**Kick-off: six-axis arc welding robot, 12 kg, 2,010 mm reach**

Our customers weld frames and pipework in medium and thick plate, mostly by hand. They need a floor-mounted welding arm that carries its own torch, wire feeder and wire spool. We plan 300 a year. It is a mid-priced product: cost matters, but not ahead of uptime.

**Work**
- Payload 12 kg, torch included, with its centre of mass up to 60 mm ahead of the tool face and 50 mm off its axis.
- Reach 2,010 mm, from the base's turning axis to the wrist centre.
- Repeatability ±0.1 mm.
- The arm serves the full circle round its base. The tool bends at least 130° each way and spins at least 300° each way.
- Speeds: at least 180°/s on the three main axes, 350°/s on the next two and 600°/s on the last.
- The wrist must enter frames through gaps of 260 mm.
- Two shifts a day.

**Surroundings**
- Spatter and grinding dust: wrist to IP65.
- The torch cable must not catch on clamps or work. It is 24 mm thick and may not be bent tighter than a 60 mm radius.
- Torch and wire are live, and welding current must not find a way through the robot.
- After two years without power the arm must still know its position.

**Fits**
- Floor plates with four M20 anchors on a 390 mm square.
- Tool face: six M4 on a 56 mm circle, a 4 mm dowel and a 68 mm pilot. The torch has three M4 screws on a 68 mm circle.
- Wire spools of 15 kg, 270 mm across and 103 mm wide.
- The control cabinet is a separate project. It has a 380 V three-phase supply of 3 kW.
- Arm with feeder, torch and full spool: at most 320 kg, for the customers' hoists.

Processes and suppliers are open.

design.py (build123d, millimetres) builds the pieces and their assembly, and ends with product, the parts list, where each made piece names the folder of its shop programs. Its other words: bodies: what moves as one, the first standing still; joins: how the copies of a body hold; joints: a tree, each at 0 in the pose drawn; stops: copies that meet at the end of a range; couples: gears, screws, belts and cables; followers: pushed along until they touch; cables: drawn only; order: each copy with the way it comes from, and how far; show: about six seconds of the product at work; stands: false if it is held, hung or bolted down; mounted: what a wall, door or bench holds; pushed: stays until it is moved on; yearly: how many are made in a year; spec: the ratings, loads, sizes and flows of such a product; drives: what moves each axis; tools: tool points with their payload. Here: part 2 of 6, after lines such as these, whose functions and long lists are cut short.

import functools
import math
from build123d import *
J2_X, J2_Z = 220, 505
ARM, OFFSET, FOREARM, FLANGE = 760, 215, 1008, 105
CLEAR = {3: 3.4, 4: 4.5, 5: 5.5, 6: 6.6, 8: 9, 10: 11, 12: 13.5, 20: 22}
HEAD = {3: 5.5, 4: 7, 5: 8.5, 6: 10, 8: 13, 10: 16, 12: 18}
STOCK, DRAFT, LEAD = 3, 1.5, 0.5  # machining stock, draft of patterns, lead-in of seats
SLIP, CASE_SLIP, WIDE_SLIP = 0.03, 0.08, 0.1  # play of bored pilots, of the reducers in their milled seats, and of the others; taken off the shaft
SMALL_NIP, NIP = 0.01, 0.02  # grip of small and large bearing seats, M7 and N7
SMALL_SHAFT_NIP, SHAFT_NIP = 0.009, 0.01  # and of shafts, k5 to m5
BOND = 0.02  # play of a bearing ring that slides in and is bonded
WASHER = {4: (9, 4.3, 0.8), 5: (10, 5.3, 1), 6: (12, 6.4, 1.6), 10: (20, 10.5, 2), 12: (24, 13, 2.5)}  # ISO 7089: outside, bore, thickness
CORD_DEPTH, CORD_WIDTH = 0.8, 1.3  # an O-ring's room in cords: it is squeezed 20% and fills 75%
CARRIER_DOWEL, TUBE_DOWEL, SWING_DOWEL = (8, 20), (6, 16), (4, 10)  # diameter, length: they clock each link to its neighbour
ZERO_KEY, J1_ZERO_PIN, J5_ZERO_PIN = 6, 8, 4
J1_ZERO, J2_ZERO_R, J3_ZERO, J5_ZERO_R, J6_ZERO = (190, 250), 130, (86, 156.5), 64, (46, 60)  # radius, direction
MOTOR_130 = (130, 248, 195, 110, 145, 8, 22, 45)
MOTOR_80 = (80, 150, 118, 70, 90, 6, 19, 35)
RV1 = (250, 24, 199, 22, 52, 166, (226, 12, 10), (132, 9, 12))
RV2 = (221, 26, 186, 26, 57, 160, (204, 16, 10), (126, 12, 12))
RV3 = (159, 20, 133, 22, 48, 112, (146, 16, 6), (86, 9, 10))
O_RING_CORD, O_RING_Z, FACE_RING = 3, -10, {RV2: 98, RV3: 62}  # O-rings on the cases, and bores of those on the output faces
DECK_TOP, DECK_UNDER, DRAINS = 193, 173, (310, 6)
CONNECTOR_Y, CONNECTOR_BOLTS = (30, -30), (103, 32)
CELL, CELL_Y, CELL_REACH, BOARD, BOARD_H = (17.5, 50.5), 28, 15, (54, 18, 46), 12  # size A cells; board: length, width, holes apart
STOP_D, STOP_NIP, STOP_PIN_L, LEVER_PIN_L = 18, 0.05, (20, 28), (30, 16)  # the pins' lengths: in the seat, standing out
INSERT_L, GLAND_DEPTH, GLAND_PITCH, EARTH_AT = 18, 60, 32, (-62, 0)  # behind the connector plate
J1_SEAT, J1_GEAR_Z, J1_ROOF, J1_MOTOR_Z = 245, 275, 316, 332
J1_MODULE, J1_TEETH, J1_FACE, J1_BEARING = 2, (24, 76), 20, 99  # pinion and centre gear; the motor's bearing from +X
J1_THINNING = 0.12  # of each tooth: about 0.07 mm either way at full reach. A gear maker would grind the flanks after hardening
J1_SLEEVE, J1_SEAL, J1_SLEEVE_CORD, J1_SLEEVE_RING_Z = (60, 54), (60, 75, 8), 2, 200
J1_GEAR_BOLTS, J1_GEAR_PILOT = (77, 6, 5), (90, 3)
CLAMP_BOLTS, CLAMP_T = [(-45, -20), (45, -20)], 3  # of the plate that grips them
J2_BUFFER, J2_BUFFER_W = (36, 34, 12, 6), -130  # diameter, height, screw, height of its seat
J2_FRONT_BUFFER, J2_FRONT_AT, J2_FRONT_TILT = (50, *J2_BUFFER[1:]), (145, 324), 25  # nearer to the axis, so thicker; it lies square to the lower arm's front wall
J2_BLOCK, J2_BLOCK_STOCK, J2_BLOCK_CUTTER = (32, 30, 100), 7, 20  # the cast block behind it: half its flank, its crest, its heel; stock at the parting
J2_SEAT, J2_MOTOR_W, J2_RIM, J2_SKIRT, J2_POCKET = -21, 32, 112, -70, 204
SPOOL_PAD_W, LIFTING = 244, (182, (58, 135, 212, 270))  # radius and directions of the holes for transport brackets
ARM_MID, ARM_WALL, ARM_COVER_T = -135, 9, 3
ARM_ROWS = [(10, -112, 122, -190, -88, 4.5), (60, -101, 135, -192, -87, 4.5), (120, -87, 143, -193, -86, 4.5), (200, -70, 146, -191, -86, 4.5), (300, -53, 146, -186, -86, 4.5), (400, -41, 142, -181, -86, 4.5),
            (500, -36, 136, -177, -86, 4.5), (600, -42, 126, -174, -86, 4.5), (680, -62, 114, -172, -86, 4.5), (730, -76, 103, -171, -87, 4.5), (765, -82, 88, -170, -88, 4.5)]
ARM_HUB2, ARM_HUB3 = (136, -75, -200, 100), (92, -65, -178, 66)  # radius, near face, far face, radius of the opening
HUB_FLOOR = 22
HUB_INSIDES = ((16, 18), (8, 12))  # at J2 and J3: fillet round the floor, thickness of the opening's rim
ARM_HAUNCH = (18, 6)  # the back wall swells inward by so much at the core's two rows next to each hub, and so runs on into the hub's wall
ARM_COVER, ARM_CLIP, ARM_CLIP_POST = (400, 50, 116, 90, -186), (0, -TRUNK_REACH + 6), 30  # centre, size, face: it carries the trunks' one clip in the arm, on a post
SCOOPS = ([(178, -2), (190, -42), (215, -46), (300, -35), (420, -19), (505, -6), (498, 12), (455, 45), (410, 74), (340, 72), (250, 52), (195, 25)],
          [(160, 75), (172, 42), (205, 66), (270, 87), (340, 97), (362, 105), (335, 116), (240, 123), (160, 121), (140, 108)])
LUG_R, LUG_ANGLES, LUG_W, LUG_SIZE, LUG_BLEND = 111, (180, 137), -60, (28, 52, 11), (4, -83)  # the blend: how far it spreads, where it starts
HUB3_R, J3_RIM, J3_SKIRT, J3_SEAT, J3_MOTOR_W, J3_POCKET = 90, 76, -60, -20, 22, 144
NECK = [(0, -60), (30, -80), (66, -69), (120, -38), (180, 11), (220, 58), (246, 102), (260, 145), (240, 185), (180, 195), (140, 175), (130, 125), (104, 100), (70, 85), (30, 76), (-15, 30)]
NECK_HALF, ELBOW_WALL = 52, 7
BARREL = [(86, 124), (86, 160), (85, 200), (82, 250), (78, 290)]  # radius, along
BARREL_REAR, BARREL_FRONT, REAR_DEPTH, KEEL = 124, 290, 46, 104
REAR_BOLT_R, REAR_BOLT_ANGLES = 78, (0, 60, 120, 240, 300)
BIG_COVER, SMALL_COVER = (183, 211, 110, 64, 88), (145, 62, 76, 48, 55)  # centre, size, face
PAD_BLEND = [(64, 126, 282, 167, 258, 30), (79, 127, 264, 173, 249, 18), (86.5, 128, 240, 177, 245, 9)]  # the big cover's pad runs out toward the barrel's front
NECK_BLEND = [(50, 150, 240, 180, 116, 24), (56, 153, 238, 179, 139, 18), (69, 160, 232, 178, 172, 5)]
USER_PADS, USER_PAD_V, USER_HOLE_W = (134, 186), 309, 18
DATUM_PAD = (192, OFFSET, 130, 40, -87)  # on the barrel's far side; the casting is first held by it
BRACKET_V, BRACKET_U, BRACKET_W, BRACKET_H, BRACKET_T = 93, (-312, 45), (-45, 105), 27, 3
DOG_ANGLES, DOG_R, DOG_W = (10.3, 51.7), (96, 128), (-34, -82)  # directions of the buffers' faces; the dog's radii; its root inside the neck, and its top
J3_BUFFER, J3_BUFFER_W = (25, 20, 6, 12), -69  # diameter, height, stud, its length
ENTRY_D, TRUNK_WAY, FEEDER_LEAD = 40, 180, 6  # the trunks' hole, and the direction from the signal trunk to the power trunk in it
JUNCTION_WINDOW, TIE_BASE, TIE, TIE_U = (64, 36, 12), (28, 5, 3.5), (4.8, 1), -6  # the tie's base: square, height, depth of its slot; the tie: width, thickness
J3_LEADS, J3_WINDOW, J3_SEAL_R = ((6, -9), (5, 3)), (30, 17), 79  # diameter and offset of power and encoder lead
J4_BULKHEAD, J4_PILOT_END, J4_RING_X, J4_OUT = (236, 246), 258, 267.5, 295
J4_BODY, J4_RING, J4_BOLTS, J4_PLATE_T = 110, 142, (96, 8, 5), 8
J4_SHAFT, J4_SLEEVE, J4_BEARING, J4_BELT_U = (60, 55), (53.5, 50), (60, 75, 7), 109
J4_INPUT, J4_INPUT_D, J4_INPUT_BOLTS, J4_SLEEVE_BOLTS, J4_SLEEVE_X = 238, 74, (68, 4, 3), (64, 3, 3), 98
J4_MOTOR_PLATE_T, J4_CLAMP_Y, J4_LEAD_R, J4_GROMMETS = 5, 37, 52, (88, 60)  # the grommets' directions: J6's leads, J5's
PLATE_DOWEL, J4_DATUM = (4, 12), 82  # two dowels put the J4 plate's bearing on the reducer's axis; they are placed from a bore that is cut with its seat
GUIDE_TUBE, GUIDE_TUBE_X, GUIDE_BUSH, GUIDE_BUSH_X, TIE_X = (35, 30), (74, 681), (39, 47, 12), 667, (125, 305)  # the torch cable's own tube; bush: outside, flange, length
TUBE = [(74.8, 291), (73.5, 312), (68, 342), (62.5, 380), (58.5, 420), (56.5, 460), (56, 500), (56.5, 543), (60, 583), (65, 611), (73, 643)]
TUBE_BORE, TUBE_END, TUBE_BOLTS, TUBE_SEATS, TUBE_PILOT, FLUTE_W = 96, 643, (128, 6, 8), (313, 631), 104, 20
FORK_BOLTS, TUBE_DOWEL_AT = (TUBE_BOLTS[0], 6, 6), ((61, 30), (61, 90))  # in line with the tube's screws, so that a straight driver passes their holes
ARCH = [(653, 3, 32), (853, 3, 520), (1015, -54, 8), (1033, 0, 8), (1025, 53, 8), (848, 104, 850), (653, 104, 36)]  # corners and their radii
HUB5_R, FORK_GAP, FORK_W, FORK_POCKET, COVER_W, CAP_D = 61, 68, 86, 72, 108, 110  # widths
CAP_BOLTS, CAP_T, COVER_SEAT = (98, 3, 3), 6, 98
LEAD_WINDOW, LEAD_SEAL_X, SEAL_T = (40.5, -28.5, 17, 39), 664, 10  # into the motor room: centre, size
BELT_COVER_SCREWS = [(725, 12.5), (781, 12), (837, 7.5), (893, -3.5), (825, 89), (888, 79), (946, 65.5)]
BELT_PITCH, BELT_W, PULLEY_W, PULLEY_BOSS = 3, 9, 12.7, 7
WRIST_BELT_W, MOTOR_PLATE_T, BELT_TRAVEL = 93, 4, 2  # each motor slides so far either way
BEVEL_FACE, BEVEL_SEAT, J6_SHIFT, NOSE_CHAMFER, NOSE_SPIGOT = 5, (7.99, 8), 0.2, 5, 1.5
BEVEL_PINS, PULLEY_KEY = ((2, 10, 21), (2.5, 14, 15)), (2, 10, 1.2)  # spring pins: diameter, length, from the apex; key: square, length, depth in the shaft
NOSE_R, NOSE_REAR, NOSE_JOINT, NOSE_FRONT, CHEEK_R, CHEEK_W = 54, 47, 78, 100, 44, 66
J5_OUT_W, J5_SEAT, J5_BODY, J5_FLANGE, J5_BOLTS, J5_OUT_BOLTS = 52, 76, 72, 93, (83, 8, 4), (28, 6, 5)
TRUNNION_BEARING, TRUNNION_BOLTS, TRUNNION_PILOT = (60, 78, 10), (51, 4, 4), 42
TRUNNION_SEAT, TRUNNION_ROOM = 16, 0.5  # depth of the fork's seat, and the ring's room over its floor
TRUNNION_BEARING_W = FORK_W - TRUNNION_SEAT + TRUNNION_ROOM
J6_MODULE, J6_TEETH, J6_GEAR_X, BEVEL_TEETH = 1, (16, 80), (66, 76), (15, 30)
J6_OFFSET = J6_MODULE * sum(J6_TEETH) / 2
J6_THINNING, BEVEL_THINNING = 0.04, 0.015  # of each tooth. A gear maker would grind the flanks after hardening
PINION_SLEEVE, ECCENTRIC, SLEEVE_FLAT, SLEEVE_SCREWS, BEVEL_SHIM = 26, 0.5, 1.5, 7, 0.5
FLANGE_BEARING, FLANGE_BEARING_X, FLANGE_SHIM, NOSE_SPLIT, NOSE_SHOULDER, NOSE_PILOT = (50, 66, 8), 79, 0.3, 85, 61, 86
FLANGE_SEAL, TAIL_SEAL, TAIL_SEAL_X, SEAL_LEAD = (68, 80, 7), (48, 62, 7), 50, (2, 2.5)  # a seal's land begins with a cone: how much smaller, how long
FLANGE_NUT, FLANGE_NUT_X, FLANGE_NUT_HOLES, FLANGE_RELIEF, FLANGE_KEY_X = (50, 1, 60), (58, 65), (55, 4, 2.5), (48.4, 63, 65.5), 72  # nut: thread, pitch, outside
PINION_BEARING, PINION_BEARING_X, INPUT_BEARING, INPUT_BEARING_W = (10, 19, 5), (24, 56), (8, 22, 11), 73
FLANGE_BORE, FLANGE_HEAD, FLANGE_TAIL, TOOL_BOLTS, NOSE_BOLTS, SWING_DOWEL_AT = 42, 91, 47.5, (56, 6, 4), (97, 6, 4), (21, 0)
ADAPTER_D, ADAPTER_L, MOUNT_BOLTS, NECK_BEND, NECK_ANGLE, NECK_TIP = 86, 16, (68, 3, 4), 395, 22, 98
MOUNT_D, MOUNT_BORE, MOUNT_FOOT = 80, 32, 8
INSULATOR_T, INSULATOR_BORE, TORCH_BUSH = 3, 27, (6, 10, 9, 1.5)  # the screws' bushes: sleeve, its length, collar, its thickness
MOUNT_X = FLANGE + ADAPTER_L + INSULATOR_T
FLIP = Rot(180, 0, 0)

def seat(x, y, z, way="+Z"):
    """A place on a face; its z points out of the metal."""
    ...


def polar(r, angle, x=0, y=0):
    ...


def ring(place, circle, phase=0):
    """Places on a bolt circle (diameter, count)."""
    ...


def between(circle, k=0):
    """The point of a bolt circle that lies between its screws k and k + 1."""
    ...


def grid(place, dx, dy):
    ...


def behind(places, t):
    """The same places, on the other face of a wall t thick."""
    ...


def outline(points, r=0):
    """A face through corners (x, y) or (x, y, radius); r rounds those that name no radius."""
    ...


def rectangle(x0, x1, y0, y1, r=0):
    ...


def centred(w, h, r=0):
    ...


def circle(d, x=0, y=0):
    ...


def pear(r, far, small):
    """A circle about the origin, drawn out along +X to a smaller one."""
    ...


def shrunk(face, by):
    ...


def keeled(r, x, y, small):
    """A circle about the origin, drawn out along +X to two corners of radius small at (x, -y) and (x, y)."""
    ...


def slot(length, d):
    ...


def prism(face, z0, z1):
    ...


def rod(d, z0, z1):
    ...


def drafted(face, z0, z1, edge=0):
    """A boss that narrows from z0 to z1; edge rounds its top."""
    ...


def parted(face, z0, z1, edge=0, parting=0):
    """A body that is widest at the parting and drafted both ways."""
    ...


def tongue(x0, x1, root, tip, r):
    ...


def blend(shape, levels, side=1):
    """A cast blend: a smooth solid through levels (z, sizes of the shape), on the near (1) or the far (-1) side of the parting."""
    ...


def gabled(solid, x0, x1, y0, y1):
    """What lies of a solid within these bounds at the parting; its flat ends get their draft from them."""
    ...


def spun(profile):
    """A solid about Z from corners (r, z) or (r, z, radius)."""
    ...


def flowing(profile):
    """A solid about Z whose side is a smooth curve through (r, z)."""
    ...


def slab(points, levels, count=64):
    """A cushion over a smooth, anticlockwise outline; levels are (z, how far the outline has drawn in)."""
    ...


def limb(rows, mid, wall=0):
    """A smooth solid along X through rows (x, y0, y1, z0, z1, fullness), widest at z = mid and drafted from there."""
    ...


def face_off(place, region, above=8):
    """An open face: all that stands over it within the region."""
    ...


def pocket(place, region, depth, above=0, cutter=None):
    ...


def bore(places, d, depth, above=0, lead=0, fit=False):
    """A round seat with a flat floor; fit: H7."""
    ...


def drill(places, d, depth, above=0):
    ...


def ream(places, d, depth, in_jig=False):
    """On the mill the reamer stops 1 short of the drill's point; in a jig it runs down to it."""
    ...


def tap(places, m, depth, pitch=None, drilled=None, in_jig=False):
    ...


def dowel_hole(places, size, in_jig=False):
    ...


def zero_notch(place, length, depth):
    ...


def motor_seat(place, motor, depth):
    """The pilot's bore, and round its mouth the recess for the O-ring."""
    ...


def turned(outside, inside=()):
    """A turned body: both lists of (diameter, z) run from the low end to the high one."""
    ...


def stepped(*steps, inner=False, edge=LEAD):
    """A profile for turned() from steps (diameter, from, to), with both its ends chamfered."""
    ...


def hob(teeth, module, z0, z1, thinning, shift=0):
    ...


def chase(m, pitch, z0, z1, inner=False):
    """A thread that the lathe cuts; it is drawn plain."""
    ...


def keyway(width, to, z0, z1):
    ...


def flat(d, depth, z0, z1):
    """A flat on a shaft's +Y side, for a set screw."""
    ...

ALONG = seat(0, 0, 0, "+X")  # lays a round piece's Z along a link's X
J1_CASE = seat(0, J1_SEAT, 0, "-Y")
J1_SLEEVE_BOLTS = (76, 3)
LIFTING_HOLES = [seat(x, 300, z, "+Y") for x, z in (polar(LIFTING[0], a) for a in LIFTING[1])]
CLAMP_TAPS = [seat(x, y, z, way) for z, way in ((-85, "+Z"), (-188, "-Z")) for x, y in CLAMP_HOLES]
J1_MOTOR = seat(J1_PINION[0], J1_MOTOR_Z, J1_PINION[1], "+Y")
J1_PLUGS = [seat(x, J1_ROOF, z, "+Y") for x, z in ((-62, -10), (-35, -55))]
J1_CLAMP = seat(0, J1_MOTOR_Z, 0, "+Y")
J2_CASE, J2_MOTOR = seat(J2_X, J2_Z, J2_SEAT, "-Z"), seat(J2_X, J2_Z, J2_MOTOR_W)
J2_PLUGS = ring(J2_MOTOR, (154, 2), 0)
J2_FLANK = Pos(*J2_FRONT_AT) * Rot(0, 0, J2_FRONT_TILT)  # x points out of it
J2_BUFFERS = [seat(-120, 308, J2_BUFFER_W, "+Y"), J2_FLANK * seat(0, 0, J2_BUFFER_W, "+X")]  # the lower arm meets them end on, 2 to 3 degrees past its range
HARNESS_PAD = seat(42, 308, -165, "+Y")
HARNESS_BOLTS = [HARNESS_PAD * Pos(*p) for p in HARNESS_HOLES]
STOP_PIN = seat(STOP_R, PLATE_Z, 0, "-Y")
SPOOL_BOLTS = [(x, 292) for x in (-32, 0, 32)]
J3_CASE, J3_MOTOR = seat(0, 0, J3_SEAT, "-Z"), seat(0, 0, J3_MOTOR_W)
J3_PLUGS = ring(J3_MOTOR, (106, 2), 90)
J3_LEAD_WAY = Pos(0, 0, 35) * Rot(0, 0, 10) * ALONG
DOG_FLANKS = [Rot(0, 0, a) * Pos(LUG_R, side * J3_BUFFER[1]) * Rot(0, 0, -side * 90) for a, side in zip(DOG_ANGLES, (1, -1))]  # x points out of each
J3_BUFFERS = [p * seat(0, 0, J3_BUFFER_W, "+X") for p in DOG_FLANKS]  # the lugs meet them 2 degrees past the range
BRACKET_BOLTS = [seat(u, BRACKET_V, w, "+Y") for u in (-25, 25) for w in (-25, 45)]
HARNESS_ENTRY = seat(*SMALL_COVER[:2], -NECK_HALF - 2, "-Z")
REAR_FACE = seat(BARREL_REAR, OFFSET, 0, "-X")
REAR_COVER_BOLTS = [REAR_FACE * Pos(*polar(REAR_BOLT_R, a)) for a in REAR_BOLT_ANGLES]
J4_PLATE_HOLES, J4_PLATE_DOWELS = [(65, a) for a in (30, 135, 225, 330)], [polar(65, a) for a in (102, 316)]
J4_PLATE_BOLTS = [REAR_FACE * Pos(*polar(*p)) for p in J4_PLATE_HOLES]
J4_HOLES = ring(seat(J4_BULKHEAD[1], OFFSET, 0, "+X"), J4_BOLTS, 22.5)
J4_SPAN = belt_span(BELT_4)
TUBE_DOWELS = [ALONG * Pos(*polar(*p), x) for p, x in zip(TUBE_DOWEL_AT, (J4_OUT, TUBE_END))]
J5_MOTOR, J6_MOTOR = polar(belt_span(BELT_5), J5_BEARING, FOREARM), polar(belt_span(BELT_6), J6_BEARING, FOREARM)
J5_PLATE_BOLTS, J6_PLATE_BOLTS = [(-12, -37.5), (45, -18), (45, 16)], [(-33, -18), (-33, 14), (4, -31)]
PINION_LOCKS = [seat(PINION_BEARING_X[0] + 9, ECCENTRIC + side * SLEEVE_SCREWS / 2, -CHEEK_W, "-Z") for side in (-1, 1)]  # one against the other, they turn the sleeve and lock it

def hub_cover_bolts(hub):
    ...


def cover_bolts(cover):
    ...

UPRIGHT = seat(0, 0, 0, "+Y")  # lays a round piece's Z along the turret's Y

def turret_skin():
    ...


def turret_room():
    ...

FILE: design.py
def make_turret():
    with BuildPart() as turret:
        add(turret_skin())
        add(list(turret_room()), mode=Mode.SUBTRACT)
        tap(LIFTING_HOLES, 10, 32)
        bore(J1_CASE, 270, 0, above=12)
        bore(J1_CASE, RV1[2], RV1[3] + 1, lead=1, fit=True)
        tap(ring(J1_CASE, RV1[6], 24), 10, 19)
        bore(STOP_PIN, STOP_D + 12, 0, above=4)
        bore(STOP_PIN, STOP_D, STOP_PIN_L[0], lead=LEAD, fit=True)
        ream(UPRIGHT * Pos(*polar(J1_ZERO[0], -J1_ZERO[1]), 297), J1_ZERO_PIN, 26)
        pocket(J1_MOTOR, rectangle(-85, 70, -85, 110, 10.5), 0, above=8)
        tap([J1_CLAMP * Pos(*p) for p in CLAMP_BOLTS], 5, 11)
        motor_seat(J1_MOTOR, MOTOR_130, 8)
        tap(ring(J1_MOTOR, (MOTOR_130[4], 4), 45), 8, 16)
        bore(seat(0, J1_ROOF, 0, "+Y"), J1_SEAL[1] + 4, 0, above=24)
        bore(seat(0, J1_ROOF, 0, "+Y"), J1_SEAL[1], J1_SEAL[2], lead=LEAD, fit=True)
        bore(seat(0, J1_ROOF, 0, "+Y"), J1_SLEEVE[0] + 4, 16)
        bore(J1_PLUGS, 18, 0, above=6)
        tap(J1_PLUGS, 10, 16, pitch=1)
        bore(J2_BUFFERS[0], J2_BUFFER[0] + 2, 0, above=8)
        tap(J2_BUFFERS[0], J2_BUFFER[2], 19)
        half, corner = J2_FRONT_BUFFER[0] / 2, J2_BLOCK_CUTTER / 2 + 0.5
        pocket(J2_FLANK * seat(0, 0, J2_BUFFER_W + half + 2, "-Z"), rectangle(0, 24, -half - 2 * corner, half + corner, corner), 0, above=2 * half + 6, cutter=J2_BLOCK_CUTTER)
        tap(J2_BUFFERS[1], J2_BUFFER[2], 19, in_jig=True)
        pocket(HARNESS_PAD, rectangle(-30, 30, -32, 45, 10.5), 0, above=8)
        tap(HARNESS_BOLTS, 6, 12)
        face_off(seat(0, 292, SPOOL_PAD_W), centred(130, 60))
        tap([seat(x, y, SPOOL_PAD_W) for x, y in SPOOL_BOLTS], 10, 20)
        bore(J2_MOTOR, 184, 0, above=STOCK + 1)
        motor_seat(J2_MOTOR, MOTOR_130, J2_MOTOR_W - J2_SEAT - RV2[3] - 4)
        tap(ring(J2_MOTOR, (MOTOR_130[4], 4), 45), 8, 14)
        tap(J2_PLUGS, 10, 25, pitch=1)
        bore(J2_CASE, RV2[0] + 6, 0, above=STOCK + 3)
        bore(J2_CASE, RV2[2], RV2[3] + 1, lead=1, fit=True)
        tap(ring(J2_CASE, RV2[6]), 10, 22)
        zero_notch(seat(J2_X + J2_ZERO_R, J2_Z, J2_SKIRT, "-Z"), 28, 8)
    return turret.part


# ======== Lower arm ========
ARM_HUBS = ((0, ARM_HUB2, RV2), (ARM, ARM_HUB3, RV3))
ARM_WINDOW = seat(*ARM_COVER[:2], ARM_COVER[4], "-Z")
ARM_COVER_BOLTS = (ARM_COVER[2] - 14, ARM_COVER[3] - 14)
ARM_PLUGS = [seat(x, 0, hub[1] - HUB_FLOOR, "-Z") for x, hub, _ in ARM_HUBS]  # grease outlets, across each reducer from its inlet


@functools.cache
def lower_arm_skin():
    with BuildPart() as skin:
        add(limb(ARM_ROWS, ARM_MID))
        for points in SCOOPS:  # the sculpted near face
            add(slab(points, [(-94, 5), (-91, 1), (-86, -3), (-80, -6)], count=40), mode=Mode.SUBTRACT)
        for x, (r, near, far, opening), _ in ARM_HUBS:
            add(Pos(x, 0) * spun([(0, near + STOCK), (r - 20, near + STOCK), (r - 1.5, near - 8, 12), (r, ARM_MID), (r - 2, far + 14, 14), (opening + 15, far - STOCK), (0, far - STOCK)]))
        lug, (spread, start) = centred(*LUG_SIZE), LUG_BLEND
        foot = drafted(shrunk(lug, -spread), -116, start)
        foot = foot.chamfer(spread, None, foot.faces().sort_by(Axis.Z)[-1].edges())
        add([Pos(ARM, 0) * Rot(0, 0, a) * Pos(LUG_R, 0) * drafted(lug, -104, LUG_W, edge=3).fuse(foot) for a in LUG_ANGLES])
        add(Pos(*ARM_COVER[:2]) * drafted(centred(ARM_COVER[2] + 6, ARM_COVER[3] + 6, 9), ARM_COVER[4] + 20, ARM_COVER[4] - STOCK))
    return skin.part


@functools.cache
def lower_arm_room():
    haunch = {row[0]: by for end in (ARM_ROWS[1:], ARM_ROWS[-2::-1]) for row, by in zip(end, ARM_HAUNCH)}
    rows = [(x, y0, y1 - haunch.get(x, 0), z0, z1 - 6 * (150 < x < 550), n) for x, y0, y1, z0, z1, n in ARM_ROWS[1:-1]]  # deeper under the scoops
    hubs = []
    for (x, (r, near, far, opening), _), (corner, rim) in zip(ARM_HUBS, HUB_INSIDES):
        floor, wide = near - HUB_FLOOR - STOCK, r - 11
        hubs.append(Pos(x, 0) * spun([(0, floor), (wide - 1, floor, corner), (wide, ARM_MID), (wide - 1, far + rim + 10, 5), (opening, far + rim, 3), (opening - 1, far - 35), (0, far - 35)]))
    window = Pos(*ARM_COVER[:2]) * drafted(centred(ARM_COVER[2] - 24, ARM_COVER[3] - 24, 16), ARM_MID - 20, ARM_COVER[4] - 35)
    return (limb(rows, ARM_MID, ARM_WALL) & prism(rectangle(50, 740, -200, 200), -250, ARM_HUB2[1] - HUB_FLOOR - STOCK - 2).fuse(prism(rectangle(135, 672, -200, 200), -250, 0))).fuse(*hubs, window)


def make_lower_arm():
    with BuildPart() as arm:
        add(lower_arm_skin())
        add(lower_arm_room(), mode=Mode.SUBTRACT)
        for x, hub, reducer in ARM_HUBS:
            r, near, far, _ = hub
            pcd, _, m = reducer[7]
            bore(seat(x, 0, near), 2 * r - 2, 0, above=STOCK + 1)
            bore(seat(x, 0, near), reducer[5], 3, lead=LEAD, fit=True)
            bore(seat(x, 0, near - 3), FACE_RING[reducer] + 2 * O_RING_CORD, CORD_DEPTH * O_RING_CORD)
            drill(ring(seat(x, 0, near - 3), reducer[7]), CLEAR[m], HUB_FLOOR + 1)
            dowel_hole(Pos(x, 0) * seat(*between(reducer[7], -1), near - 3), CARRIER_DOWEL, in_jig=True)
            bore(seat(x, 0, far, "-Z"), 2 * r, 0, above=STOCK + 1)
            tap(ring(seat(x, 0, far, "-Z"), hub_cover_bolts(hub)), 5, 10)
            bore(seat(x, 0, near - HUB_FLOOR, "-Z"), pcd + WASHER[m][0] + 4, 0, above=STOCK + 1)
        pocket(ARM_WINDOW, centred(ARM_COVER[2] + 14, ARM_COVER[3] + 14, 11), 0, above=STOCK + 1)
        tap(grid(ARM_WINDOW, *ARM_COVER_BOLTS), 5, 9, in_jig=True)
        tap(ARM_PLUGS, 10, 11, pitch=1, drilled=HUB_FLOOR - 3)
        zero_notch(Rot(0, 0, -90) * seat(J2_ZERO_R, 0, ARM_HUB2[1]), 28, 14)
        zero_notch(Pos(ARM, 0) * Rot(0, 0, J3_ZERO[1] - 90) * seat(J3_ZERO[0], 0, ARM_HUB3[1]), 24, 14)
        tap(CLAMP_TAPS, 6, 30)
    return arm.part


# ======== Elbow ========
ON_BARREL = Pos(0, OFFSET) * ALONG
KEEL_DOWN = Location(Plane((0, OFFSET, 0), (0, -1, 0), (1, 0, 0)))


def rear_outline(inset=0):
    """Barrel and keel; +X points down."""
    return keeled(BARREL[0][0] - inset, KEEL - 16, 28, 16 - inset)


def dog_outline(inner, stock):
    """The wedge between J3's buffers, from the radius inner outward."""
    half = math.radians(DOG_ANGLES[1] - DOG_ANGLES[0]) / 2
    side = [(r, r * math.tan(half) - (J3_BUFFER[1] - stock) / math.cos(half)) for r in (inner, DOG_R[1])]
    return Rot(0, 0, sum(DOG_ANGLES) / 2) * outline(side + [(x, -y) for x, y in side[::-1]], 3)


@functools.cache
def elbow_skin():
    w = NECK_HALF
    with BuildPart() as skin:
        add(spun([(0, J3_SKIRT), (HUB3_R - 1.5, J3_SKIRT, 2), (HUB3_R, 0), (HUB3_R - 1.5, 50, 40), (HUB3_R - 8, J3_RIM, 4), (0, J3_RIM)]))
        add(slab(NECK, [(-w, 13), (-w + 4, 7), (-w + 14, 2.6), (-20, 0.7), (0, 0), (20, 0.7), (w - 14, 2.6), (w - 4, 7), (w, 13)]))
        add(ON_BARREL * flowing([(BARREL[0][0], BARREL_REAR - STOCK), *BARREL[1:-1], (BARREL[-1][0], BARREL_FRONT + STOCK)]))
        add(KEEL_DOWN * Solid.make_loft([Pos(0, 0, BARREL_REAR - STOCK) * keeled(84, KEEL - 16, 28, 16).outer_wire(), Pos(0, 0, 225) * keeled(70, KEEL - 16, 24, 16).outer_wire()]))  # keel round the J4 motor
        for u, v, length, height, face in (BIG_COVER, SMALL_COVER):
            add(Pos(u, v) * drafted(centred(length + 5, height + 5, 8), face - 30, face + 2))
        add([blend(rectangle, PAD_BLEND)] + [blend(tongue, NECK_BLEND, side) for side in (-1, 1)])
        add(Pos(*DATUM_PAD[:2]) * drafted(centred(*DATUM_PAD[2:4], 8), DATUM_PAD[4] + 10, DATUM_PAD[4] - 5.5))
        add([parted(rectangle(u - 11, u + 11, 280, USER_PAD_V, 4), -30, 30, edge=3) for u in USER_PADS])  # pads for the user's fittings
        add([parted(rectangle(u - 11, u + 11, 70, BRACKET_V + 3.5, 2), -38, 58) for u in (-25, 25)])  # pads of the feeder bracket
        add(drafted(outline([(84, 14), (126, 14), (176, 46), (176, 84), (154, 92), (104, 92), (66, 80), (64, 52)], 12), -30, -w - 4))  # pad of dog and grommet
        add(drafted(dog_outline(DOG_R[0], STOCK), -w + 6, DOG_W[1]))
        add(Rot(0, 0, J3_ZERO[1]) * parted(rectangle(HUB3_R - 8, HUB3_R + 9, -8, 8, 4), -50, 20, edge=2))  # lug by the zero notch
    return skin.part


@functools.cache
def elbow_room():
    w, t, (wall, front) = NECK_HALF - ELBOW_WALL, ELBOW_WALL, J4_BULKHEAD
    neck = slab(NECK, [(-w, t + 9), (-w + 4, t + 4.5), (-w + 14, t + 1.5), (0, t), (w - 14, t + 1.5), (w - 4, t + 4.5), (w, t + 9)])
    neck = neck.cut(rod(2 * HUB3_R - 2, -60, 60), prism(rectangle(0, 88, -100, 0), -60, 60), prism(rectangle(wall - STOCK, 300, 135, 250), -60, 60), prism(rectangle(90, 134, OFFSET - KEEL - 6, 250), -60, 60))
    neck = neck.cut(drafted(dog_outline(HUB3_R - 8, STOCK), -NECK_HALF, DOG_W[0]))  # the dog's root, run into the hub
    barrel = ON_BARREL * spun([(0, 85), (58, 85), (58, 137, 2), (77, 143, 4), (75, wall - STOCK, 5), (J4_DATUM / 2 - STOCK, wall - STOCK), (J4_DATUM / 2 - STOCK, front + STOCK), (52, front + STOCK), (52, J4_PILOT_END + 2), (69, J4_PILOT_END + 2), (69.5, 325), (0, 325)])
    motor = ON_BARREL * prism(rectangle(-J4_SPAN - 32, -20, -32, 32, 7), 100, wall - 4)
    pocket_room = J3_MOTOR * spun([(0, STOCK), (J3_POCKET / 2, STOCK, 4), (J3_POCKET / 2, J3_RIM - J3_MOTOR_W), (J3_POCKET / 2 - 0.6, 80), (0, 80)])
    leads = J3_LEAD_WAY * prism(centred(*J3_WINDOW, 6), 55, 110)
    reducer = J3_CASE * spun([(0, -50), (31, -50), (32, -RV3[3] - 3), (RV3[2] / 2 - 4, -RV3[3] - 3, 2), (RV3[2] / 2 - STOCK, STOCK), (RV3[0] / 2 + 2.8, STOCK, 1), (RV3[0] / 2 + 1.4, 65), (0, 65)])
    return barrel.fuse(neck, motor, pocket_room, leads, reducer)

def make_elbow_housing():
    front = seat(BARREL_FRONT, OFFSET, 0, "+X")
    with BuildPart() as elbow:
        add(elbow_skin())
        add(elbow_room(), mode=Mode.SUBTRACT)
        bore(J3_CASE, RV3[0] + 2, 0, above=STOCK + 2)
        bore(J3_CASE, RV3[2], RV3[3] + 1, lead=1, fit=True)
        tap(ring(J3_CASE, RV3[6]), 6, 17)
        zero_notch(Rot(0, 0, J3_ZERO[1]) * seat(J3_ZERO[0], 0, J3_SKIRT, "-Z"), 20, 6)
        for p in DOG_FLANKS:
            pocket(p * seat(0, 0, -NECK_HALF - 2, "-Z"), rectangle(0, J3_BUFFER[1] + 4, -21, 21, 5.5), 0, above=-DOG_W[1] - NECK_HALF, cutter=10)
        tap(J3_BUFFERS, J3_BUFFER[2], J3_BUFFER[3] + 2, in_jig=True)
        pocket(seat(*DATUM_PAD[:2], DATUM_PAD[4], "-Z"), centred(DATUM_PAD[2] + 12, DATUM_PAD[3] + 12, 10), 0, above=6, cutter=16)
        bore(HARNESS_ENTRY, ENTRY_D + 10, 0, above=3)
        bore(HARNESS_ENTRY, ENTRY_D, 16, lead=LEAD)
        bore(J3_MOTOR, 128, 0, above=STOCK + 1)
        motor_seat(J3_MOTOR, MOTOR_80, J3_MOTOR_W - J3_SEAT - RV3[3] - 2)
        tap(ring(J3_MOTOR, (MOTOR_80[4], 4), 45), 6, 11.5)
        tap(J3_PLUGS, 10, 20, pitch=1)
        for cover in (BIG_COVER, SMALL_COVER):
            u, v, length, height, face = cover
            pocket(seat(u, v, face), centred(length + 12, height + 12, 10), 0, above=7 if cover is BIG_COVER else 3, cutter=16)
            pocket(seat(u, v, face), *((centred(length - 24, height - 20, 6), 27) if cover is BIG_COVER else (centred(*JUNCTION_WINDOW), 19)), cutter=10)
            tap(cover_bolts(cover), 4, 13 if cover is SMALL_COVER else 8)
        pocket(seat(0, BRACKET_V, 10, "+Y"), centred(84, 120, 10), 0, above=5, cutter=16)
        tap(BRACKET_BOLTS, 6, 11)
        tap([seat(u, USER_PAD_V, side * USER_HOLE_W, "+Y") for u in USER_PADS for side in (-1, 1)], 6, 9)
        zero_notch(seat(BARREL_FRONT - 2, OFFSET + BARREL[-1][0] + 1, 0, "+Y"), 20, 3.5)
        pocket(REAR_FACE, rectangle(-KEEL - 1, 100, -100, 100, 12), 0, above=12)
        pocket(REAR_FACE * Pos(-J4_SPAN, 0), centred(22, 2 * J4_CLAMP_Y + 20, 5.5), J4_MOTOR_PLATE_T + 3, cutter=10)  # for the ears of the motor's plate
        tap(REAR_COVER_BOLTS + J4_PLATE_BOLTS, 4, 11)
        dowel_hole([REAR_FACE * Pos(*p) for p in J4_PLATE_DOWELS], PLATE_DOWEL)
        face_off(front, circle(180))
        bore(front, J4_RING + 2, BARREL_FRONT - J4_PILOT_END, lead=LEAD)
        bore(seat(J4_PILOT_END, OFFSET, 0, "+X"), J4_BODY, J4_PILOT_END - J4_BULKHEAD[1], lead=LEAD, fit=True)
        bore(seat(J4_BULKHEAD[1], OFFSET, 0, "+X"), J4_DATUM, 14, fit=True)
        drill(J4_HOLES, CLEAR[5], 14)
        bore(behind(J4_HOLES, J4_BULKHEAD[1] - J4_BULKHEAD[0]), 12, 0, above=STOCK + 1)
    return elbow.part


REAR_COVER_HOLES = [seat(*polar(REAR_BOLT_R, a + 180), REAR_DEPTH) for a in REAR_BOLT_ANGLES]


@functools.cache
def rear_cover_skin():
    panel = drafted(Pos(OFFSET - BIG_COVER[1], BIG_COVER[4] - 11) * centred(BIG_COVER[3] + 4, 20, 9), -2, REAR_DEPTH - 8, edge=6)  # carries on the big cover's pad
    return drafted(rear_outline(), -2, REAR_DEPTH, edge=12).fuse(panel, drafted(circle(66), REAR_DEPTH - 1, REAR_DEPTH + 5.5))  # with a chucking boss, milled away


@functools.cache
def rear_cover_room():
    bosses = [p * spun([(0, -REAR_DEPTH - 4), (6, -REAR_DEPTH - 4), (7, 0), (0, 0)]) for p in REAR_COVER_HOLES]
    return drafted(rear_outline(4.5), -3, REAR_DEPTH - 4.5, edge=8).cut(*bosses)


def make_rear_cover():
    depth, bolts = REAR_DEPTH, REAR_COVER_HOLES
    with BuildPart() as cover:
        add(rear_cover_skin())
        add(rear_cover_room(), mode=Mode.SUBTRACT)
        face_off(seat(0, 0, 0, "-Z"), circle(230))
        drill(behind(bolts, depth), CLEAR[4], depth)
        bore(bolts, 8, 15)
        bore(seat(0, 0, depth), 72, 0, above=6)
        bore(seat(0, 0, depth), 54, 6, lead=LEAD)
    return cover.part


# ======== Forearm ========
def flute(k, head):
    """The floor of a flute, just inside a head of this size; x runs along the forearm."""
    return Rot(360 * k / TUBE_BOLTS[1], 0, 0) * seat(0, (TUBE_BOLTS[0] - head) / 2 - 0.4, 0, "+Y")


@functools.cache
def forearm_tube_skin():
    rear, front = TUBE[0][1] - STOCK - 1, TUBE_END + STOCK + 1
    return gabled(ALONG * Rot(0, 0, 270) * flowing([(TUBE[0][0], rear - 1), *TUBE[1:-1], (TUBE[-1][0] + 1.2, front + 1)]), rear, front, -100, 100)


@functools.cache
def forearm_tube_room():
    return gabled(ALONG * rod(TUBE_BORE, TUBE[0][1] - 50, TUBE_END + 50), TUBE[0][1] - 45, TUBE_END + 45, -100, 100)


def make_forearm_tube():
    rear, front = seat(TUBE[0][1], 0, 0, "-X"), seat(TUBE_END, 0, 0, "+X")
    with BuildPart() as tube:
        add(forearm_tube_skin())
        add(forearm_tube_room(), mode=Mode.SUBTRACT)
        face_off(rear, circle(180))
        bore(rear, J4_RING, J4_OUT - TUBE[0][1], lead=LEAD, fit=True)
        tap(ring(seat(J4_OUT, 0, 0, "-X"), TUBE_BOLTS), 8, TUBE_SEATS[0] - J4_OUT + 3)
        face_off(front, circle(180))
        bore(front, TUBE_PILOT, 5, lead=LEAD, fit=True)
        drill(ring(front, FORK_BOLTS), CLEAR[6], TUBE_END - TUBE_SEATS[1] + 1)
        dowel_hole([TUBE_DOWELS[0] * FLIP, TUBE_DOWELS[1]], TUBE_DOWEL)
        zero_notch(seat(TUBE[0][1] + 2, TUBE[0][0], 0, "+Y"), 20, 2.3)
        for k in range(TUBE_BOLTS[1]):  # flutes for the screws and the driver
            pocket(flute(k, HEAD[8]), rectangle(TUBE_SEATS[0], 460, -FLUTE_W / 2, FLUTE_W / 2, 4), 0, above=20, cutter=6)
            pocket(flute(k, WASHER[6][0]), rectangle(573, TUBE_SEATS[1], -FLUTE_W / 2, FLUTE_W / 2, 3.4), 0, above=14, cutter=6)
    return tube.part


@functools.cache
def wrist_fork_skin():
    w = FORK_W + STOCK
    scoop = outline([(647, -100), (649, -72, 20), (703, -8, 90), (763, 20), (763, -100)])
    with BuildPart() as skin:
        add(ALONG * spun([(0, TUBE_END - 7), (TUBE_PILOT / 2 + 3, TUBE_END - 7), (TUBE_PILOT / 2 + 4, TUBE_END - STOCK), (TUBE[-1][0], TUBE_END - STOCK + 1), (78, 673, 60), (82, 738), (0, 738)]))
        add([drafted(scoop, z, 0) for z in (-w, w)], mode=Mode.SUBTRACT)
        add(parted(outline(ARCH), -w, w))
        add(Pos(FOREARM, 0) * spun([(0, -w), (HUB5_R - 1, -w), (HUB5_R + 1.4, 0), (HUB5_R - 1, w), (0, w)]))
        add(Pos(FOREARM, 0) * parted(rectangle(HUB5_R - 10, J5_ZERO_R + 8, -9, 9, 6), -w, w))  # tab of the zero pin
    return skin.part


@functools.cache
def wrist_fork_room():
    plan = outline([(675, -36, 14), (743, -44, 60), (833, -FORK_GAP, 80), (1113, -FORK_GAP), (1113, FORK_GAP), (833, FORK_GAP, 80), (743, 44, 60), (675, 36, 14)])
    gap = UPRIGHT * prism(plan, -100, 135)
    bridge = prism(outline([(643, 26), (803, 26, 12), (803, 108, 26), (703, 150), (643, 150)]), -100, 100)
    motors = parted(outline([(672, 31, 5), (796, 31, 8), (796, 96, 20), (677, 98, 8)]), -60, 60, edge=3)
    windows = [Pos(*J5_MOTOR) * prism(centred(64, 63, 7), 0, 115), Pos(*J6_MOTOR) * prism(centred(46, 44, 5), -115, 0)]
    root = ALONG * spun([(0, 603), (47, 603), (47, 663, 5), (17, GUIDE_BUSH_X - 2), (17, 693), (0, 693)])
    leads = ALONG * Pos(*LEAD_WINDOW[:2]) * prism(centred(*LEAD_WINDOW[2:], 6), 647, 688)
    return gap.cut(bridge).fuse(motors, *windows, root, leads)


def make_wrist_fork():
    root = seat(TUBE_END, 0, 0, "-X")
    with BuildPart() as fork:
        add(wrist_fork_skin())
        add(wrist_fork_room(), mode=Mode.SUBTRACT)
        for side, way, motor, bolts, region in ((1, "+Z", J5_MOTOR, J5_PLATE_BOLTS, (-35, 54, -45, 33)), (-1, "-Z", J6_MOTOR, J6_PLATE_BOLTS, (-42, 26, -26, 39))):
            face_off(seat(860, 0, side * FORK_W, way), centred(450, 240))
            tap([seat(x, y, side * FORK_W, way) for x, y in BELT_COVER_SCREWS], 4, 10)
            pocket(seat(*motor, side * FORK_W, way), rectangle(*region, 5.5), FORK_W - FORK_POCKET, cutter=10)
            tap([seat(motor[0] + x, motor[1] + y, side * FORK_POCKET, way) for x, y in bolts], 4, 9)
        bore(seat(FOREARM, 0, FORK_W), J5_FLANGE + 1, FORK_W - J5_SEAT)
        bore(seat(FOREARM, 0, J5_SEAT), J5_BODY, J5_SEAT - FORK_GAP + 2, lead=LEAD, fit=True)
        tap(ring(seat(FOREARM, 0, J5_SEAT), J5_BOLTS, 22.5), 4, 11)
        bore(seat(FOREARM, 0, -FORK_W, "-Z"), TRUNNION_BEARING[1] + BOND, TRUNNION_SEAT, lead=LEAD, fit=True)
        bore(seat(FOREARM, 0, -FORK_W, "-Z"), TRUNNION_BEARING[1] - 5, 20)
        face_off(root * Pos(0, 0, 4), circle(130))
        pocket(root, circle(190) - circle(TUBE_PILOT - WIDE_SLIP), 0, above=4, cutter=16)
        tap(ring(root, FORK_BOLTS), 6, 13)
        dowel_hole(TUBE_DOWELS[1] * FLIP, TUBE_DOWEL)
        bore(seat(GUIDE_BUSH_X, 0, 0, "-X"), GUIDE_BUSH[1] + 3, 0, above=5)
        bore(seat(GUIDE_BUSH_X, 0, 0, "-X"), GUIDE_BUSH[0], GUIDE_BUSH[2], lead=LEAD, fit=True)
        ream(seat(FOREARM + J5_ZERO_R, 0, FORK_W), J5_ZERO_PIN, FORK_W - FORK_GAP + 1)
    return fork.part


@functools.cache
def belt_cover_skin():
    low, top = FORK_W - 2, COVER_W
    return drafted(shrunk(outline(ARCH), 2.6), low, top - 0.5, edge=5).fuse(Pos(FOREARM, 0) * spun([(0, low), (HUB5_R - 1, low), (HUB5_R - 1.6, top + 2, 3), (0, top + 2)]))


@functools.cache
def belt_cover_room():
    low, top, t = FORK_W - 3, COVER_W - 4.2, 4
    room = drafted(shrunk(outline(ARCH), 2.6 + t), low, top - 0.5).fuse(Pos(FOREARM, 0) * spun([(0, low), (HUB5_R - 1 - t, low), (HUB5_R - 1.6 - t, top), (0, top)]))
    return room.cut(*[Pos(x, y) * spun([(0, low - 1), (5.4, low - 1), (6.1, COVER_W), (0, COVER_W)]) for x, y in BELT_COVER_SCREWS])


def belt_cover(side):
    out, inward = ("+Z", "-Z")[::side]
    with BuildPart() as cover:
        for shape, mode in ((belt_cover_skin(), Mode.ADD), (belt_cover_room(), Mode.SUBTRACT)):
            add(shape if side > 0 else shape.mirror(Plane.XY), mode=mode)
        face_off(seat(860, 0, side * FORK_W, inward), centred(450, 240))
        drill([seat(x, y, side * FORK_W, inward) for x, y in BELT_COVER_SCREWS], CLEAR[4], COVER_W - FORK_W)
        bore([seat(x, y, side * COVER_W, out) for x, y in BELT_COVER_SCREWS], 8, COVER_W - COVER_SEAT)
        bore(seat(FOREARM, 0, side * COVER_W, out), 2 * HUB5_R, 0, above=6)
        bore(seat(FOREARM, 0, side * COVER_W, out), 86, 6, lead=LEAD)
        tap(ring(seat(FOREARM, 0, side * COVER_W, out), CAP_BOLTS), 3, 6)
    return cover.part


def make_near_belt_cover():
    return belt_cover(1)


def make_far_belt_cover():
    return belt_cover(-1)


# ======== Swing body ========
ON_NOSE = Location(Plane((0, 0, 0), (0, 0, -1), (1, 0, 0)))  # Z along the tool axis, X toward the pinion
NOSE_OUTLINE = pear(NOSE_R, J6_OFFSET, 17)


@functools.cache
def swing_body_skin():
    cheek = Face(Wire([Edge.make_three_point_arc((0, CHEEK_R), (-CHEEK_R, 0), (0, -CHEEK_R)), *(Edge.make_line(a, b) for a, b in zip(
        [(0, -CHEEK_R), (52, -36), (60, -20), (60, 20), (52, 36)], [(52, -36), (60, -20), (60, 20), (52, 36), (0, CHEEK_R)]))]))
    with BuildPart() as skin:
        add(parted(cheek, -CHEEK_W - 2, CHEEK_W + 2))
        add(ON_NOSE * prism(NOSE_OUTLINE, NOSE_REAR, NOSE_JOINT + STOCK))
    return skin.part


@functools.cache
def swing_body_room():
    return (UPRIGHT * prism(outline([(-75, -36), (NOSE_REAR, -36, 8), (NOSE_REAR, 25, 8), (-75, 25)]), -75, 75)).fuse(ALONG * rod(52, 30, 115))


def make_swing_body():
    near, far, front = seat(0, 0, CHEEK_W), seat(0, 0, -CHEEK_W, "-Z"), seat(NOSE_JOINT, 0, 0, "+X")
    pinion, floor = seat(NOSE_JOINT, 0, -J6_OFFSET, "+X"), J6_GEAR_X[0] - 3
    with BuildPart() as swing:
        add(swing_body_skin())
        add(swing_body_room(), mode=Mode.SUBTRACT)
        face_off(near, centred(150, 110))
        bore(near, J5_BODY + 3, CHEEK_W - J5_OUT_W - 2)
        bore(seat(0, 0, J5_OUT_W + 2), 54, 2, lead=LEAD, fit=True)
        drill(ring(seat(0, 0, J5_OUT_W), J5_OUT_BOLTS), CLEAR[5], 17)
        dowel_hole(seat(*SWING_DOWEL_AT, J5_OUT_W), SWING_DOWEL)
        ream(seat(J5_ZERO_R, 0, NOSE_R), J5_ZERO_PIN, 6)
        face_off(far, centred(150, 110))
        bore(far, TRUNNION_PILOT, CHEEK_W - 24, lead=LEAD, fit=True)
        bore(seat(0, 0, J5_OUT_W - 13, "-Z"), 40, 0, above=4)
        tap(ring(far, TRUNNION_BOLTS, 45), 4, 11)
        tap(PINION_LOCKS, 4, 8)
        face_off(front, circle(150))
        bore(front, NOSE_PILOT, NOSE_JOINT - floor, lead=LEAD, fit=True)
        bore(seat(floor, 0, 0, "+X"), TAIL_SEAL[1], floor - TAIL_SEAL_X, lead=LEAD, fit=True)
        bore(front, TAIL_SEAL[1] - 5, NOSE_JOINT - NOSE_REAR + 1)
        bore(seat(NOSE_JOINT, ECCENTRIC, -J6_OFFSET, "+X"), PINION_SLEEVE, NOSE_JOINT - PINION_BEARING_X[0], lead=LEAD, fit=True)
        drill(pinion * Pos(0, 0, PINION_BEARING_X[0] - NOSE_JOINT), 16, 10)
        tap(ring(front, NOSE_BOLTS), 4, 11)
    return swing.part


def make_nose_plate():  # seats the flange's bearing
    rear, front = seat(0, 0, NOSE_JOINT - NOSE_SPIGOT, "-Z"), seat(0, 0, NOSE_SPLIT)
    t = NOSE_SPLIT - NOSE_JOINT + NOSE_SPIGOT
    with BuildPart() as plate:
        extrude(front * NOSE_OUTLINE, t, dir=(0, 0, -1))
        bore(front, FLANGE_BEARING[1], NOSE_SPLIT - FLANGE_BEARING_X, lead=LEAD, fit=True)
        bore(front, NOSE_SHOULDER, t + 0.5)
        drill(ring(front, NOSE_BOLTS, 30) + [front * Pos(J6_OFFSET, 0)], CLEAR[4], t)  # screws and grease
        pocket(rear, circle(170) - circle(NOSE_PILOT - SLIP), NOSE_SPIGOT, cutter=16)
    return plate.part


def make_nose_cap():
    """Centred on the bearing's outer ring, which it clamps against the nose plate."""
    rear, front, t = seat(0, 0, NOSE_SPLIT, "-Z"), seat(0, 0, NOSE_FRONT), NOSE_FRONT - NOSE_SPLIT
    bolts = ring(front, NOSE_BOLTS, 30)
    with BuildPart() as cap:
        extrude(front * NOSE_OUTLINE, t, dir=(0, 0, -1))
        chamfer(cap.faces().sort_by(Axis.Z)[-1].edges(), NOSE_CHAMFER)
        bore(rear, FLANGE_BEARING[1], FLANGE_BEARING_X + FLANGE_BEARING[2] + FLANGE_SHIM - NOSE_SPLIT, lead=0.3, fit=True)
        bore(rear, NOSE_SHOULDER, FLANGE_HEAD - NOSE_SPLIT)
        drill(behind(bolts, t), CLEAR[4], t)
        bore(front, FLANGE_SEAL[1], FLANGE_SEAL[2], lead=LEAD, fit=True)
        bore(front, 72, NOSE_FRONT - FLANGE_HEAD + 1)
        bore(bolts, 7.5, 7)
        tap(front * Pos(J6_OFFSET, 0), 6, 8, drilled=t)  # grease port
        zero_notch(front * Rot(0, 0, J6_ZERO[1]) * Pos(J6_ZERO[0] + 4, 0), 16, 4)
    return cap.part


# ======== Turned pieces ========
def make_j1_pinion():
    tip, bore_d, length = J1_MODULE * (J1_TEETH[0] + 2), MOTOR_130[6], 50
    with BuildPart() as pinion:
        turned(stepped((tip, 0, J1_FACE + 3), (38, J1_FACE + 3, length)), stepped((30, 0, 12), (bore_d, 12, length), inner=True))
        hob(J1_TEETH[0], J1_MODULE, 0, J1_FACE + 3, J1_THINNING)
        keyway(6, bore_d / 2 + 2.8, 12, length)  # DIN 6885 key 6 x 6
    return pinion.part


def make_j1_centre_gear():
    pilot, depth = J1_GEAR_PILOT
    with BuildPart() as wheel:
        turned(stepped((J1_MODULE * (J1_TEETH[1] + 2), 0, J1_FACE)), stepped((pilot, 0, depth), (J1_SLEEVE[0] + 4, depth, J1_FACE), inner=True))
        drill(ring(seat(0, 0, J1_FACE), J1_GEAR_BOLTS), CLEAR[5], J1_FACE - 2)
        bore(ring(seat(0, 0, J1_FACE), J1_GEAR_BOLTS), 9.5, 6)
        hob(J1_TEETH[1], J1_MODULE, 0, J1_FACE, J1_THINNING)
    return wheel.part


def make_j1_cable_sleeve():
    length, d, root = J1_ROOF + 2 - DECK_UNDER, J1_SLEEVE[0] - SLIP, J1_SLEEVE[0] - 2 * CORD_DEPTH * J1_SLEEVE_CORD
    low, high = (J1_SLEEVE_RING_Z - DECK_UNDER + side * CORD_WIDTH * J1_SLEEVE_CORD / 2 for side in (-1, 1))
    land = J1_SLEEVE[0] - 0.12  # of the shaft seal: 0.07 under size once it is anodised
    with BuildPart() as sleeve:
        cone = [(land, length - SEAL_LEAD[1]), (land - SEAL_LEAD[0], length)]
        turned(stepped((86, -4, 0), (d, 0, low), (root, low, high), (d, high, high + 5), (land, high + 7, length))[:-2] + cone, stepped((J1_SLEEVE[1], -4, length), inner=True))
        drill(ring(seat(0, 0, -4, "-Z"), J1_SLEEVE_BOLTS), CLEAR[4], 5)
    return sleeve.part


def make_j4_drive_shaft():
    end, journal, shoulder = J4_BELT_U - PULLEY_W / 2, J4_BELT_U + PULLEY_BOSS, J4_BELT_U + PULLEY_BOSS + J4_BEARING[2]
    with BuildPart() as shaft:
        turned(stepped((J4_SHAFT[0] - SLIP, end, journal - 2), (J4_BEARING[0] + SHAFT_NIP, journal, shoulder), (62, shoulder, J4_INPUT - 5), (J4_INPUT_D - SLIP, J4_INPUT - 5, J4_INPUT)),
               stepped((J4_SHAFT[1], end, J4_INPUT), inner=True))
        drill(ring(seat(0, 0, J4_INPUT), J4_INPUT_BOLTS, 45), CLEAR[3], 6)
        flat(J4_SHAFT[0], 0.5, J4_BELT_U - 4, J4_BELT_U + 4)
    return shaft.part


def make_j4_cable_sleeve():  # reaches past the fast shaft's end
    with BuildPart() as sleeve:
        turned(stepped((J4_SLEEVE[0], J4_SLEEVE_X, J4_OUT), (72, J4_OUT, J4_OUT + 4), edge=0.4), stepped((J4_SLEEVE[1], J4_SLEEVE_X, J4_OUT + 4), inner=True))
        drill(ring(seat(0, 0, J4_OUT + 4), J4_SLEEVE_BOLTS), CLEAR[3], 5)
    return sleeve.part


def make_trunnion():
    shoulder, lip = TRUNNION_BEARING_W + TRUNNION_BEARING[2], INPUT_BEARING_W + INPUT_BEARING[2]
    with BuildPart() as trunnion:
        turned(stepped((TRUNNION_PILOT - SLIP, CHEEK_W - 4, CHEEK_W + BEVEL_SHIM), (TRUNNION_BEARING[0] + SHAFT_NIP, CHEEK_W + BEVEL_SHIM, shoulder), (65, shoulder, FORK_W)),
               stepped((36, CHEEK_W - 4, CHEEK_W + 2), (INPUT_BEARING[1] - SMALL_NIP, CHEEK_W + 2, lip), (19, lip, FORK_W), inner=True, edge=0.3))
        drill(ring(seat(0, 0, FORK_W), TRUNNION_BOLTS, 45), CLEAR[4], FORK_W - CHEEK_W + 1)
        bore(ring(seat(0, 0, FORK_W), TRUNNION_BOLTS, 45), 7.5, 5)
    return trunnion.part


KEY_SEAT = seat(0, INPUT_BEARING[0] / 2, WRIST_BELT_W, "+Y") * Rot(0, 0, 90)


def make_j6_input_shaft():
    journal, lip, end = INPUT_BEARING_W + 0.5, INPUT_BEARING_W + INPUT_BEARING[2], WRIST_BELT_W + PULLEY_W / 2
    (pin, _, pin_z), (key, key_length, key_depth) = BEVEL_PINS[0], PULLEY_KEY
    with BuildPart() as shaft:
        turned(stepped((6 - 0.01, J6_OFFSET + 12, journal), (INPUT_BEARING[0] + SMALL_SHAFT_NIP, journal, lip), (10.5, lip, FORK_W), (8 - 0.01, FORK_W, end), edge=0.3))
        drill(seat(0, 3, J6_OFFSET + pin_z, "+Y"), pin, 7)
        pocket(KEY_SEAT, slot(key_length, key), key_depth, cutter=1.5)  # DIN 6885 key 2 x 2
    return shaft.part


def make_j6_pinion_shaft():
    (rear, front), (a, b) = PINION_BEARING_X, J6_GEAR_X
    with BuildPart() as shaft:
        turned(stepped((*BEVEL_SEAT, rear + 0.5), (PINION_BEARING[0] + SHAFT_NIP, rear + 0.5, front + PINION_BEARING[2]), (12.5, front + PINION_BEARING[2], a), (J6_MODULE * (J6_TEETH[0] + 2 + 2 * J6_SHIFT), a, b), edge=0.3))
        drill(seat(4, 0, BEVEL_PINS[1][2], "+X"), BEVEL_PINS[1][0], 9)
        hob(J6_TEETH[0], J6_MODULE, a, b, J6_THINNING, J6_SHIFT)
    return shaft.part


def make_pinion_sleeve():
    """Its bore lies off centre: 12 degrees of turn move the pinion 0.1 toward the ring gear. The outer rings slide in and are bonded."""
    rear, front = PINION_BEARING_X[0], PINION_BEARING_X[1] + PINION_BEARING[2]
    with BuildPart() as sleeve:
        turned(stepped((PINION_SLEEVE - SLIP, rear, front)))
        bore(seat(ECCENTRIC, 0, front), PINION_BEARING[1] + BOND, front - rear + 0.5, lead=0.3, fit=True)
        flat(PINION_SLEEVE, SLEEVE_FLAT, rear + 5, rear + 13)
    return sleeve.part


def make_bearing_spacer():
    rear, front = PINION_BEARING_X[0] + PINION_BEARING[2], PINION_BEARING_X[1]
    with BuildPart() as spacer:
        turned(stepped((PINION_BEARING[1] - SLIP, rear, front), edge=0.2), stepped((16.4, rear, front), inner=True, edge=0.2))
    return spacer.part


def make_j6_ring_gear():
    rear, front, (a, b) = FLANGE_NUT_X[1], FLANGE_BEARING_X, J6_GEAR_X
    with BuildPart() as wheel:
        turned(stepped((57, rear, a), (J6_MODULE * (J6_TEETH[1] + 2 - 2 * J6_SHIFT), a, b), (56, b, front), edge=0.3), stepped((FLANGE_BEARING[0], rear, front), inner=True))
        hob(J6_TEETH[1], J6_MODULE, a, b, J6_THINNING, -J6_SHIFT)
        keyway(5, FLANGE_BEARING[0] / 2 + 1.4, rear, front)  # DIN 6885-3 low key 5 x 3
    return wheel.part


def make_tool_flange():
    d, shoulder, (m, pitch, _), start, (less, cone) = FLANGE_BEARING[0] + SHAFT_NIP, FLANGE_BEARING_X + FLANGE_BEARING[2], FLANGE_NUT, FLANGE_NUT_X[0], SEAL_LEAD
    (root, low, high), tail, head = FLANGE_RELIEF, TAIL_SEAL[0], FLANGE_SEAL[0]
    with BuildPart() as flange:
        turned([(tail - less, FLANGE_TAIL), (tail, FLANGE_TAIL + cone), (tail, start - pitch), (m, start), (m, low), (root, low), (root, high), (d, high), (d, shoulder), (55, shoulder), (55, FLANGE_HEAD),
                (head - less, FLANGE_HEAD), (head, FLANGE_HEAD + cone), (head, FLANGE - LEAD), (head - 2 * LEAD, FLANGE)], stepped((FLANGE_BORE, FLANGE_TAIL, FLANGE), inner=True))
        chase(m, pitch, start, low)
        tap(ring(seat(0, 0, FLANGE), TOOL_BOLTS), 4, 9)  # tool face: six M4 on 56, a 4 H7 dowel hole, a 68 pilot
        ream(seat(0, TOOL_BOLTS[0] / 2, FLANGE), 4, 6)
        pocket(seat(d / 2, 0, FLANGE_KEY_X, "+X") * Rot(0, 0, 90), slot(10, 5), 1.8, cutter=4)
    return flange.part


def make_flange_nut():  # clamps ring gear and inner ring against the flange's shoulder; set with threadlocker, by a pin spanner
    m, pitch, outer = FLANGE_NUT
    with BuildPart() as nut:
        turned(stepped((outer, *FLANGE_NUT_X), edge=0.3), stepped((m, *FLANGE_NUT_X), inner=True, edge=0.2))
        chase(m, pitch, *FLANGE_NUT_X, inner=True)
        drill(ring(seat(0, 0, FLANGE_NUT_X[0], "-Z"), FLANGE_NUT_HOLES), FLANGE_NUT_HOLES[2], 3)
    return nut.part

def make_torch_adapter():
    front = seat(0, 0, FLANGE + ADAPTER_L)
    with BuildPart() as adapter:
        turned(stepped((ADAPTER_D, FLANGE - 3, FLANGE + ADAPTER_L), edge=1), stepped((FLANGE_SEAL[0] + WIDE_SLIP, FLANGE - 3, FLANGE), (FLANGE_BORE, FLANGE, FLANGE + ADAPTER_L), inner=True))
        drill(ring(front, TOOL_BOLTS), CLEAR[4], ADAPTER_L + 1)
        bore(ring(front, TOOL_BOLTS), 8, 7)
        ream(front * Pos(0, TOOL_BOLTS[0] / 2), 4, ADAPTER_L + 1)
        tap(ring(front, MOUNT_BOLTS, 30), 4, 10)
        zero_notch(seat(0, 0, FLANGE - 3, "-Z") * Rot(0, 0, -J6_ZERO[1]) * Pos(J6_ZERO[0] - 2, 0), 14, 6)
    return adapter.part


def make_insulating_flange():
    """With the bushes of the three screws it parts the torch from the robot's metal; a spigot on each side centres the torch."""
    rear = MOUNT_X - INSULATOR_T
    with BuildPart() as flange:
        turned(stepped((FLANGE_BORE - WIDE_SLIP, rear - 5, rear), (MOUNT_D, rear, MOUNT_X), (MOUNT_BORE - WIDE_SLIP, MOUNT_X, MOUNT_X + 3)), stepped((INSULATOR_BORE, rear - 5, MOUNT_X + 3), inner=True))
        drill(ring(seat(0, 0, MOUNT_X), MOUNT_BOLTS, 30), TORCH_BUSH[0] + 0.2, INSULATOR_T + 1)
    return flange.part


def make_stop_pin():
    seated, out = STOP_PIN_L
    with BuildPart() as pin:
        turned(stepped((STOP_D + STOP_NIP, -seated, out), edge=1))
    return pin.part


def make_lever_pin():  # one is the swinging stop's pivot, two carry its buffers. They slide in, so the iron bears no hoop stress, and a screw through each holds it
    seated, out = LEVER_PIN_L
    with BuildPart() as pin:
        turned(stepped((STOP_D - SLIP, -seated, -1), (STOP_D - WIDE_SLIP, 0, out), edge=1))
        drill(seat(0, 0, out), CLEAR[8], seated + out + 1)
    return pin.part


def make_hub_cap():
    with BuildPart() as cap:
        turned([(85.8, -2), (85.8, 0), (CAP_D, 0), (CAP_D, CAP_T - 1, 3), (CAP_D - 7, CAP_T - 0.9), (40, CAP_T)])
        drill(ring(seat(0, 0, CAP_T), CAP_BOLTS), CLEAR[3], CAP_T + 1)
        bore(ring(seat(0, 0, CAP_T), CAP_BOLTS), 6, 3.8)
    return cap.part


# ======== Plates and sheet ========
POWER_Y, SIGNAL_Y = CONNECTOR_Y
INNER_BOLTS, OUTER_BOLTS = ([(side * CONNECTOR_BOLTS[0] / 2, y + way * out * CONNECTOR_BOLTS[1] / 2) for side in (-1, 1) for y, out in zip(CONNECTOR_Y, (1, -1))] for way in (-1, 1))
GLAND_HOLES = {16: [(-GLAND_PITCH, SIGNAL_Y)], 14: [(-GLAND_PITCH, POWER_Y)], 10: [(0, POWER_Y), (GLAND_PITCH, POWER_Y)], 6: [(0, SIGNAL_Y), (GLAND_PITCH, SIGNAL_Y)]}
BOARD_HOLES = [(side * BOARD[2] / 2, 0) for side in (-1, 1)]
CELL_SCREWS = [(0, side * (CELL_Y - CELL_REACH)) for side in (-1, 1)]
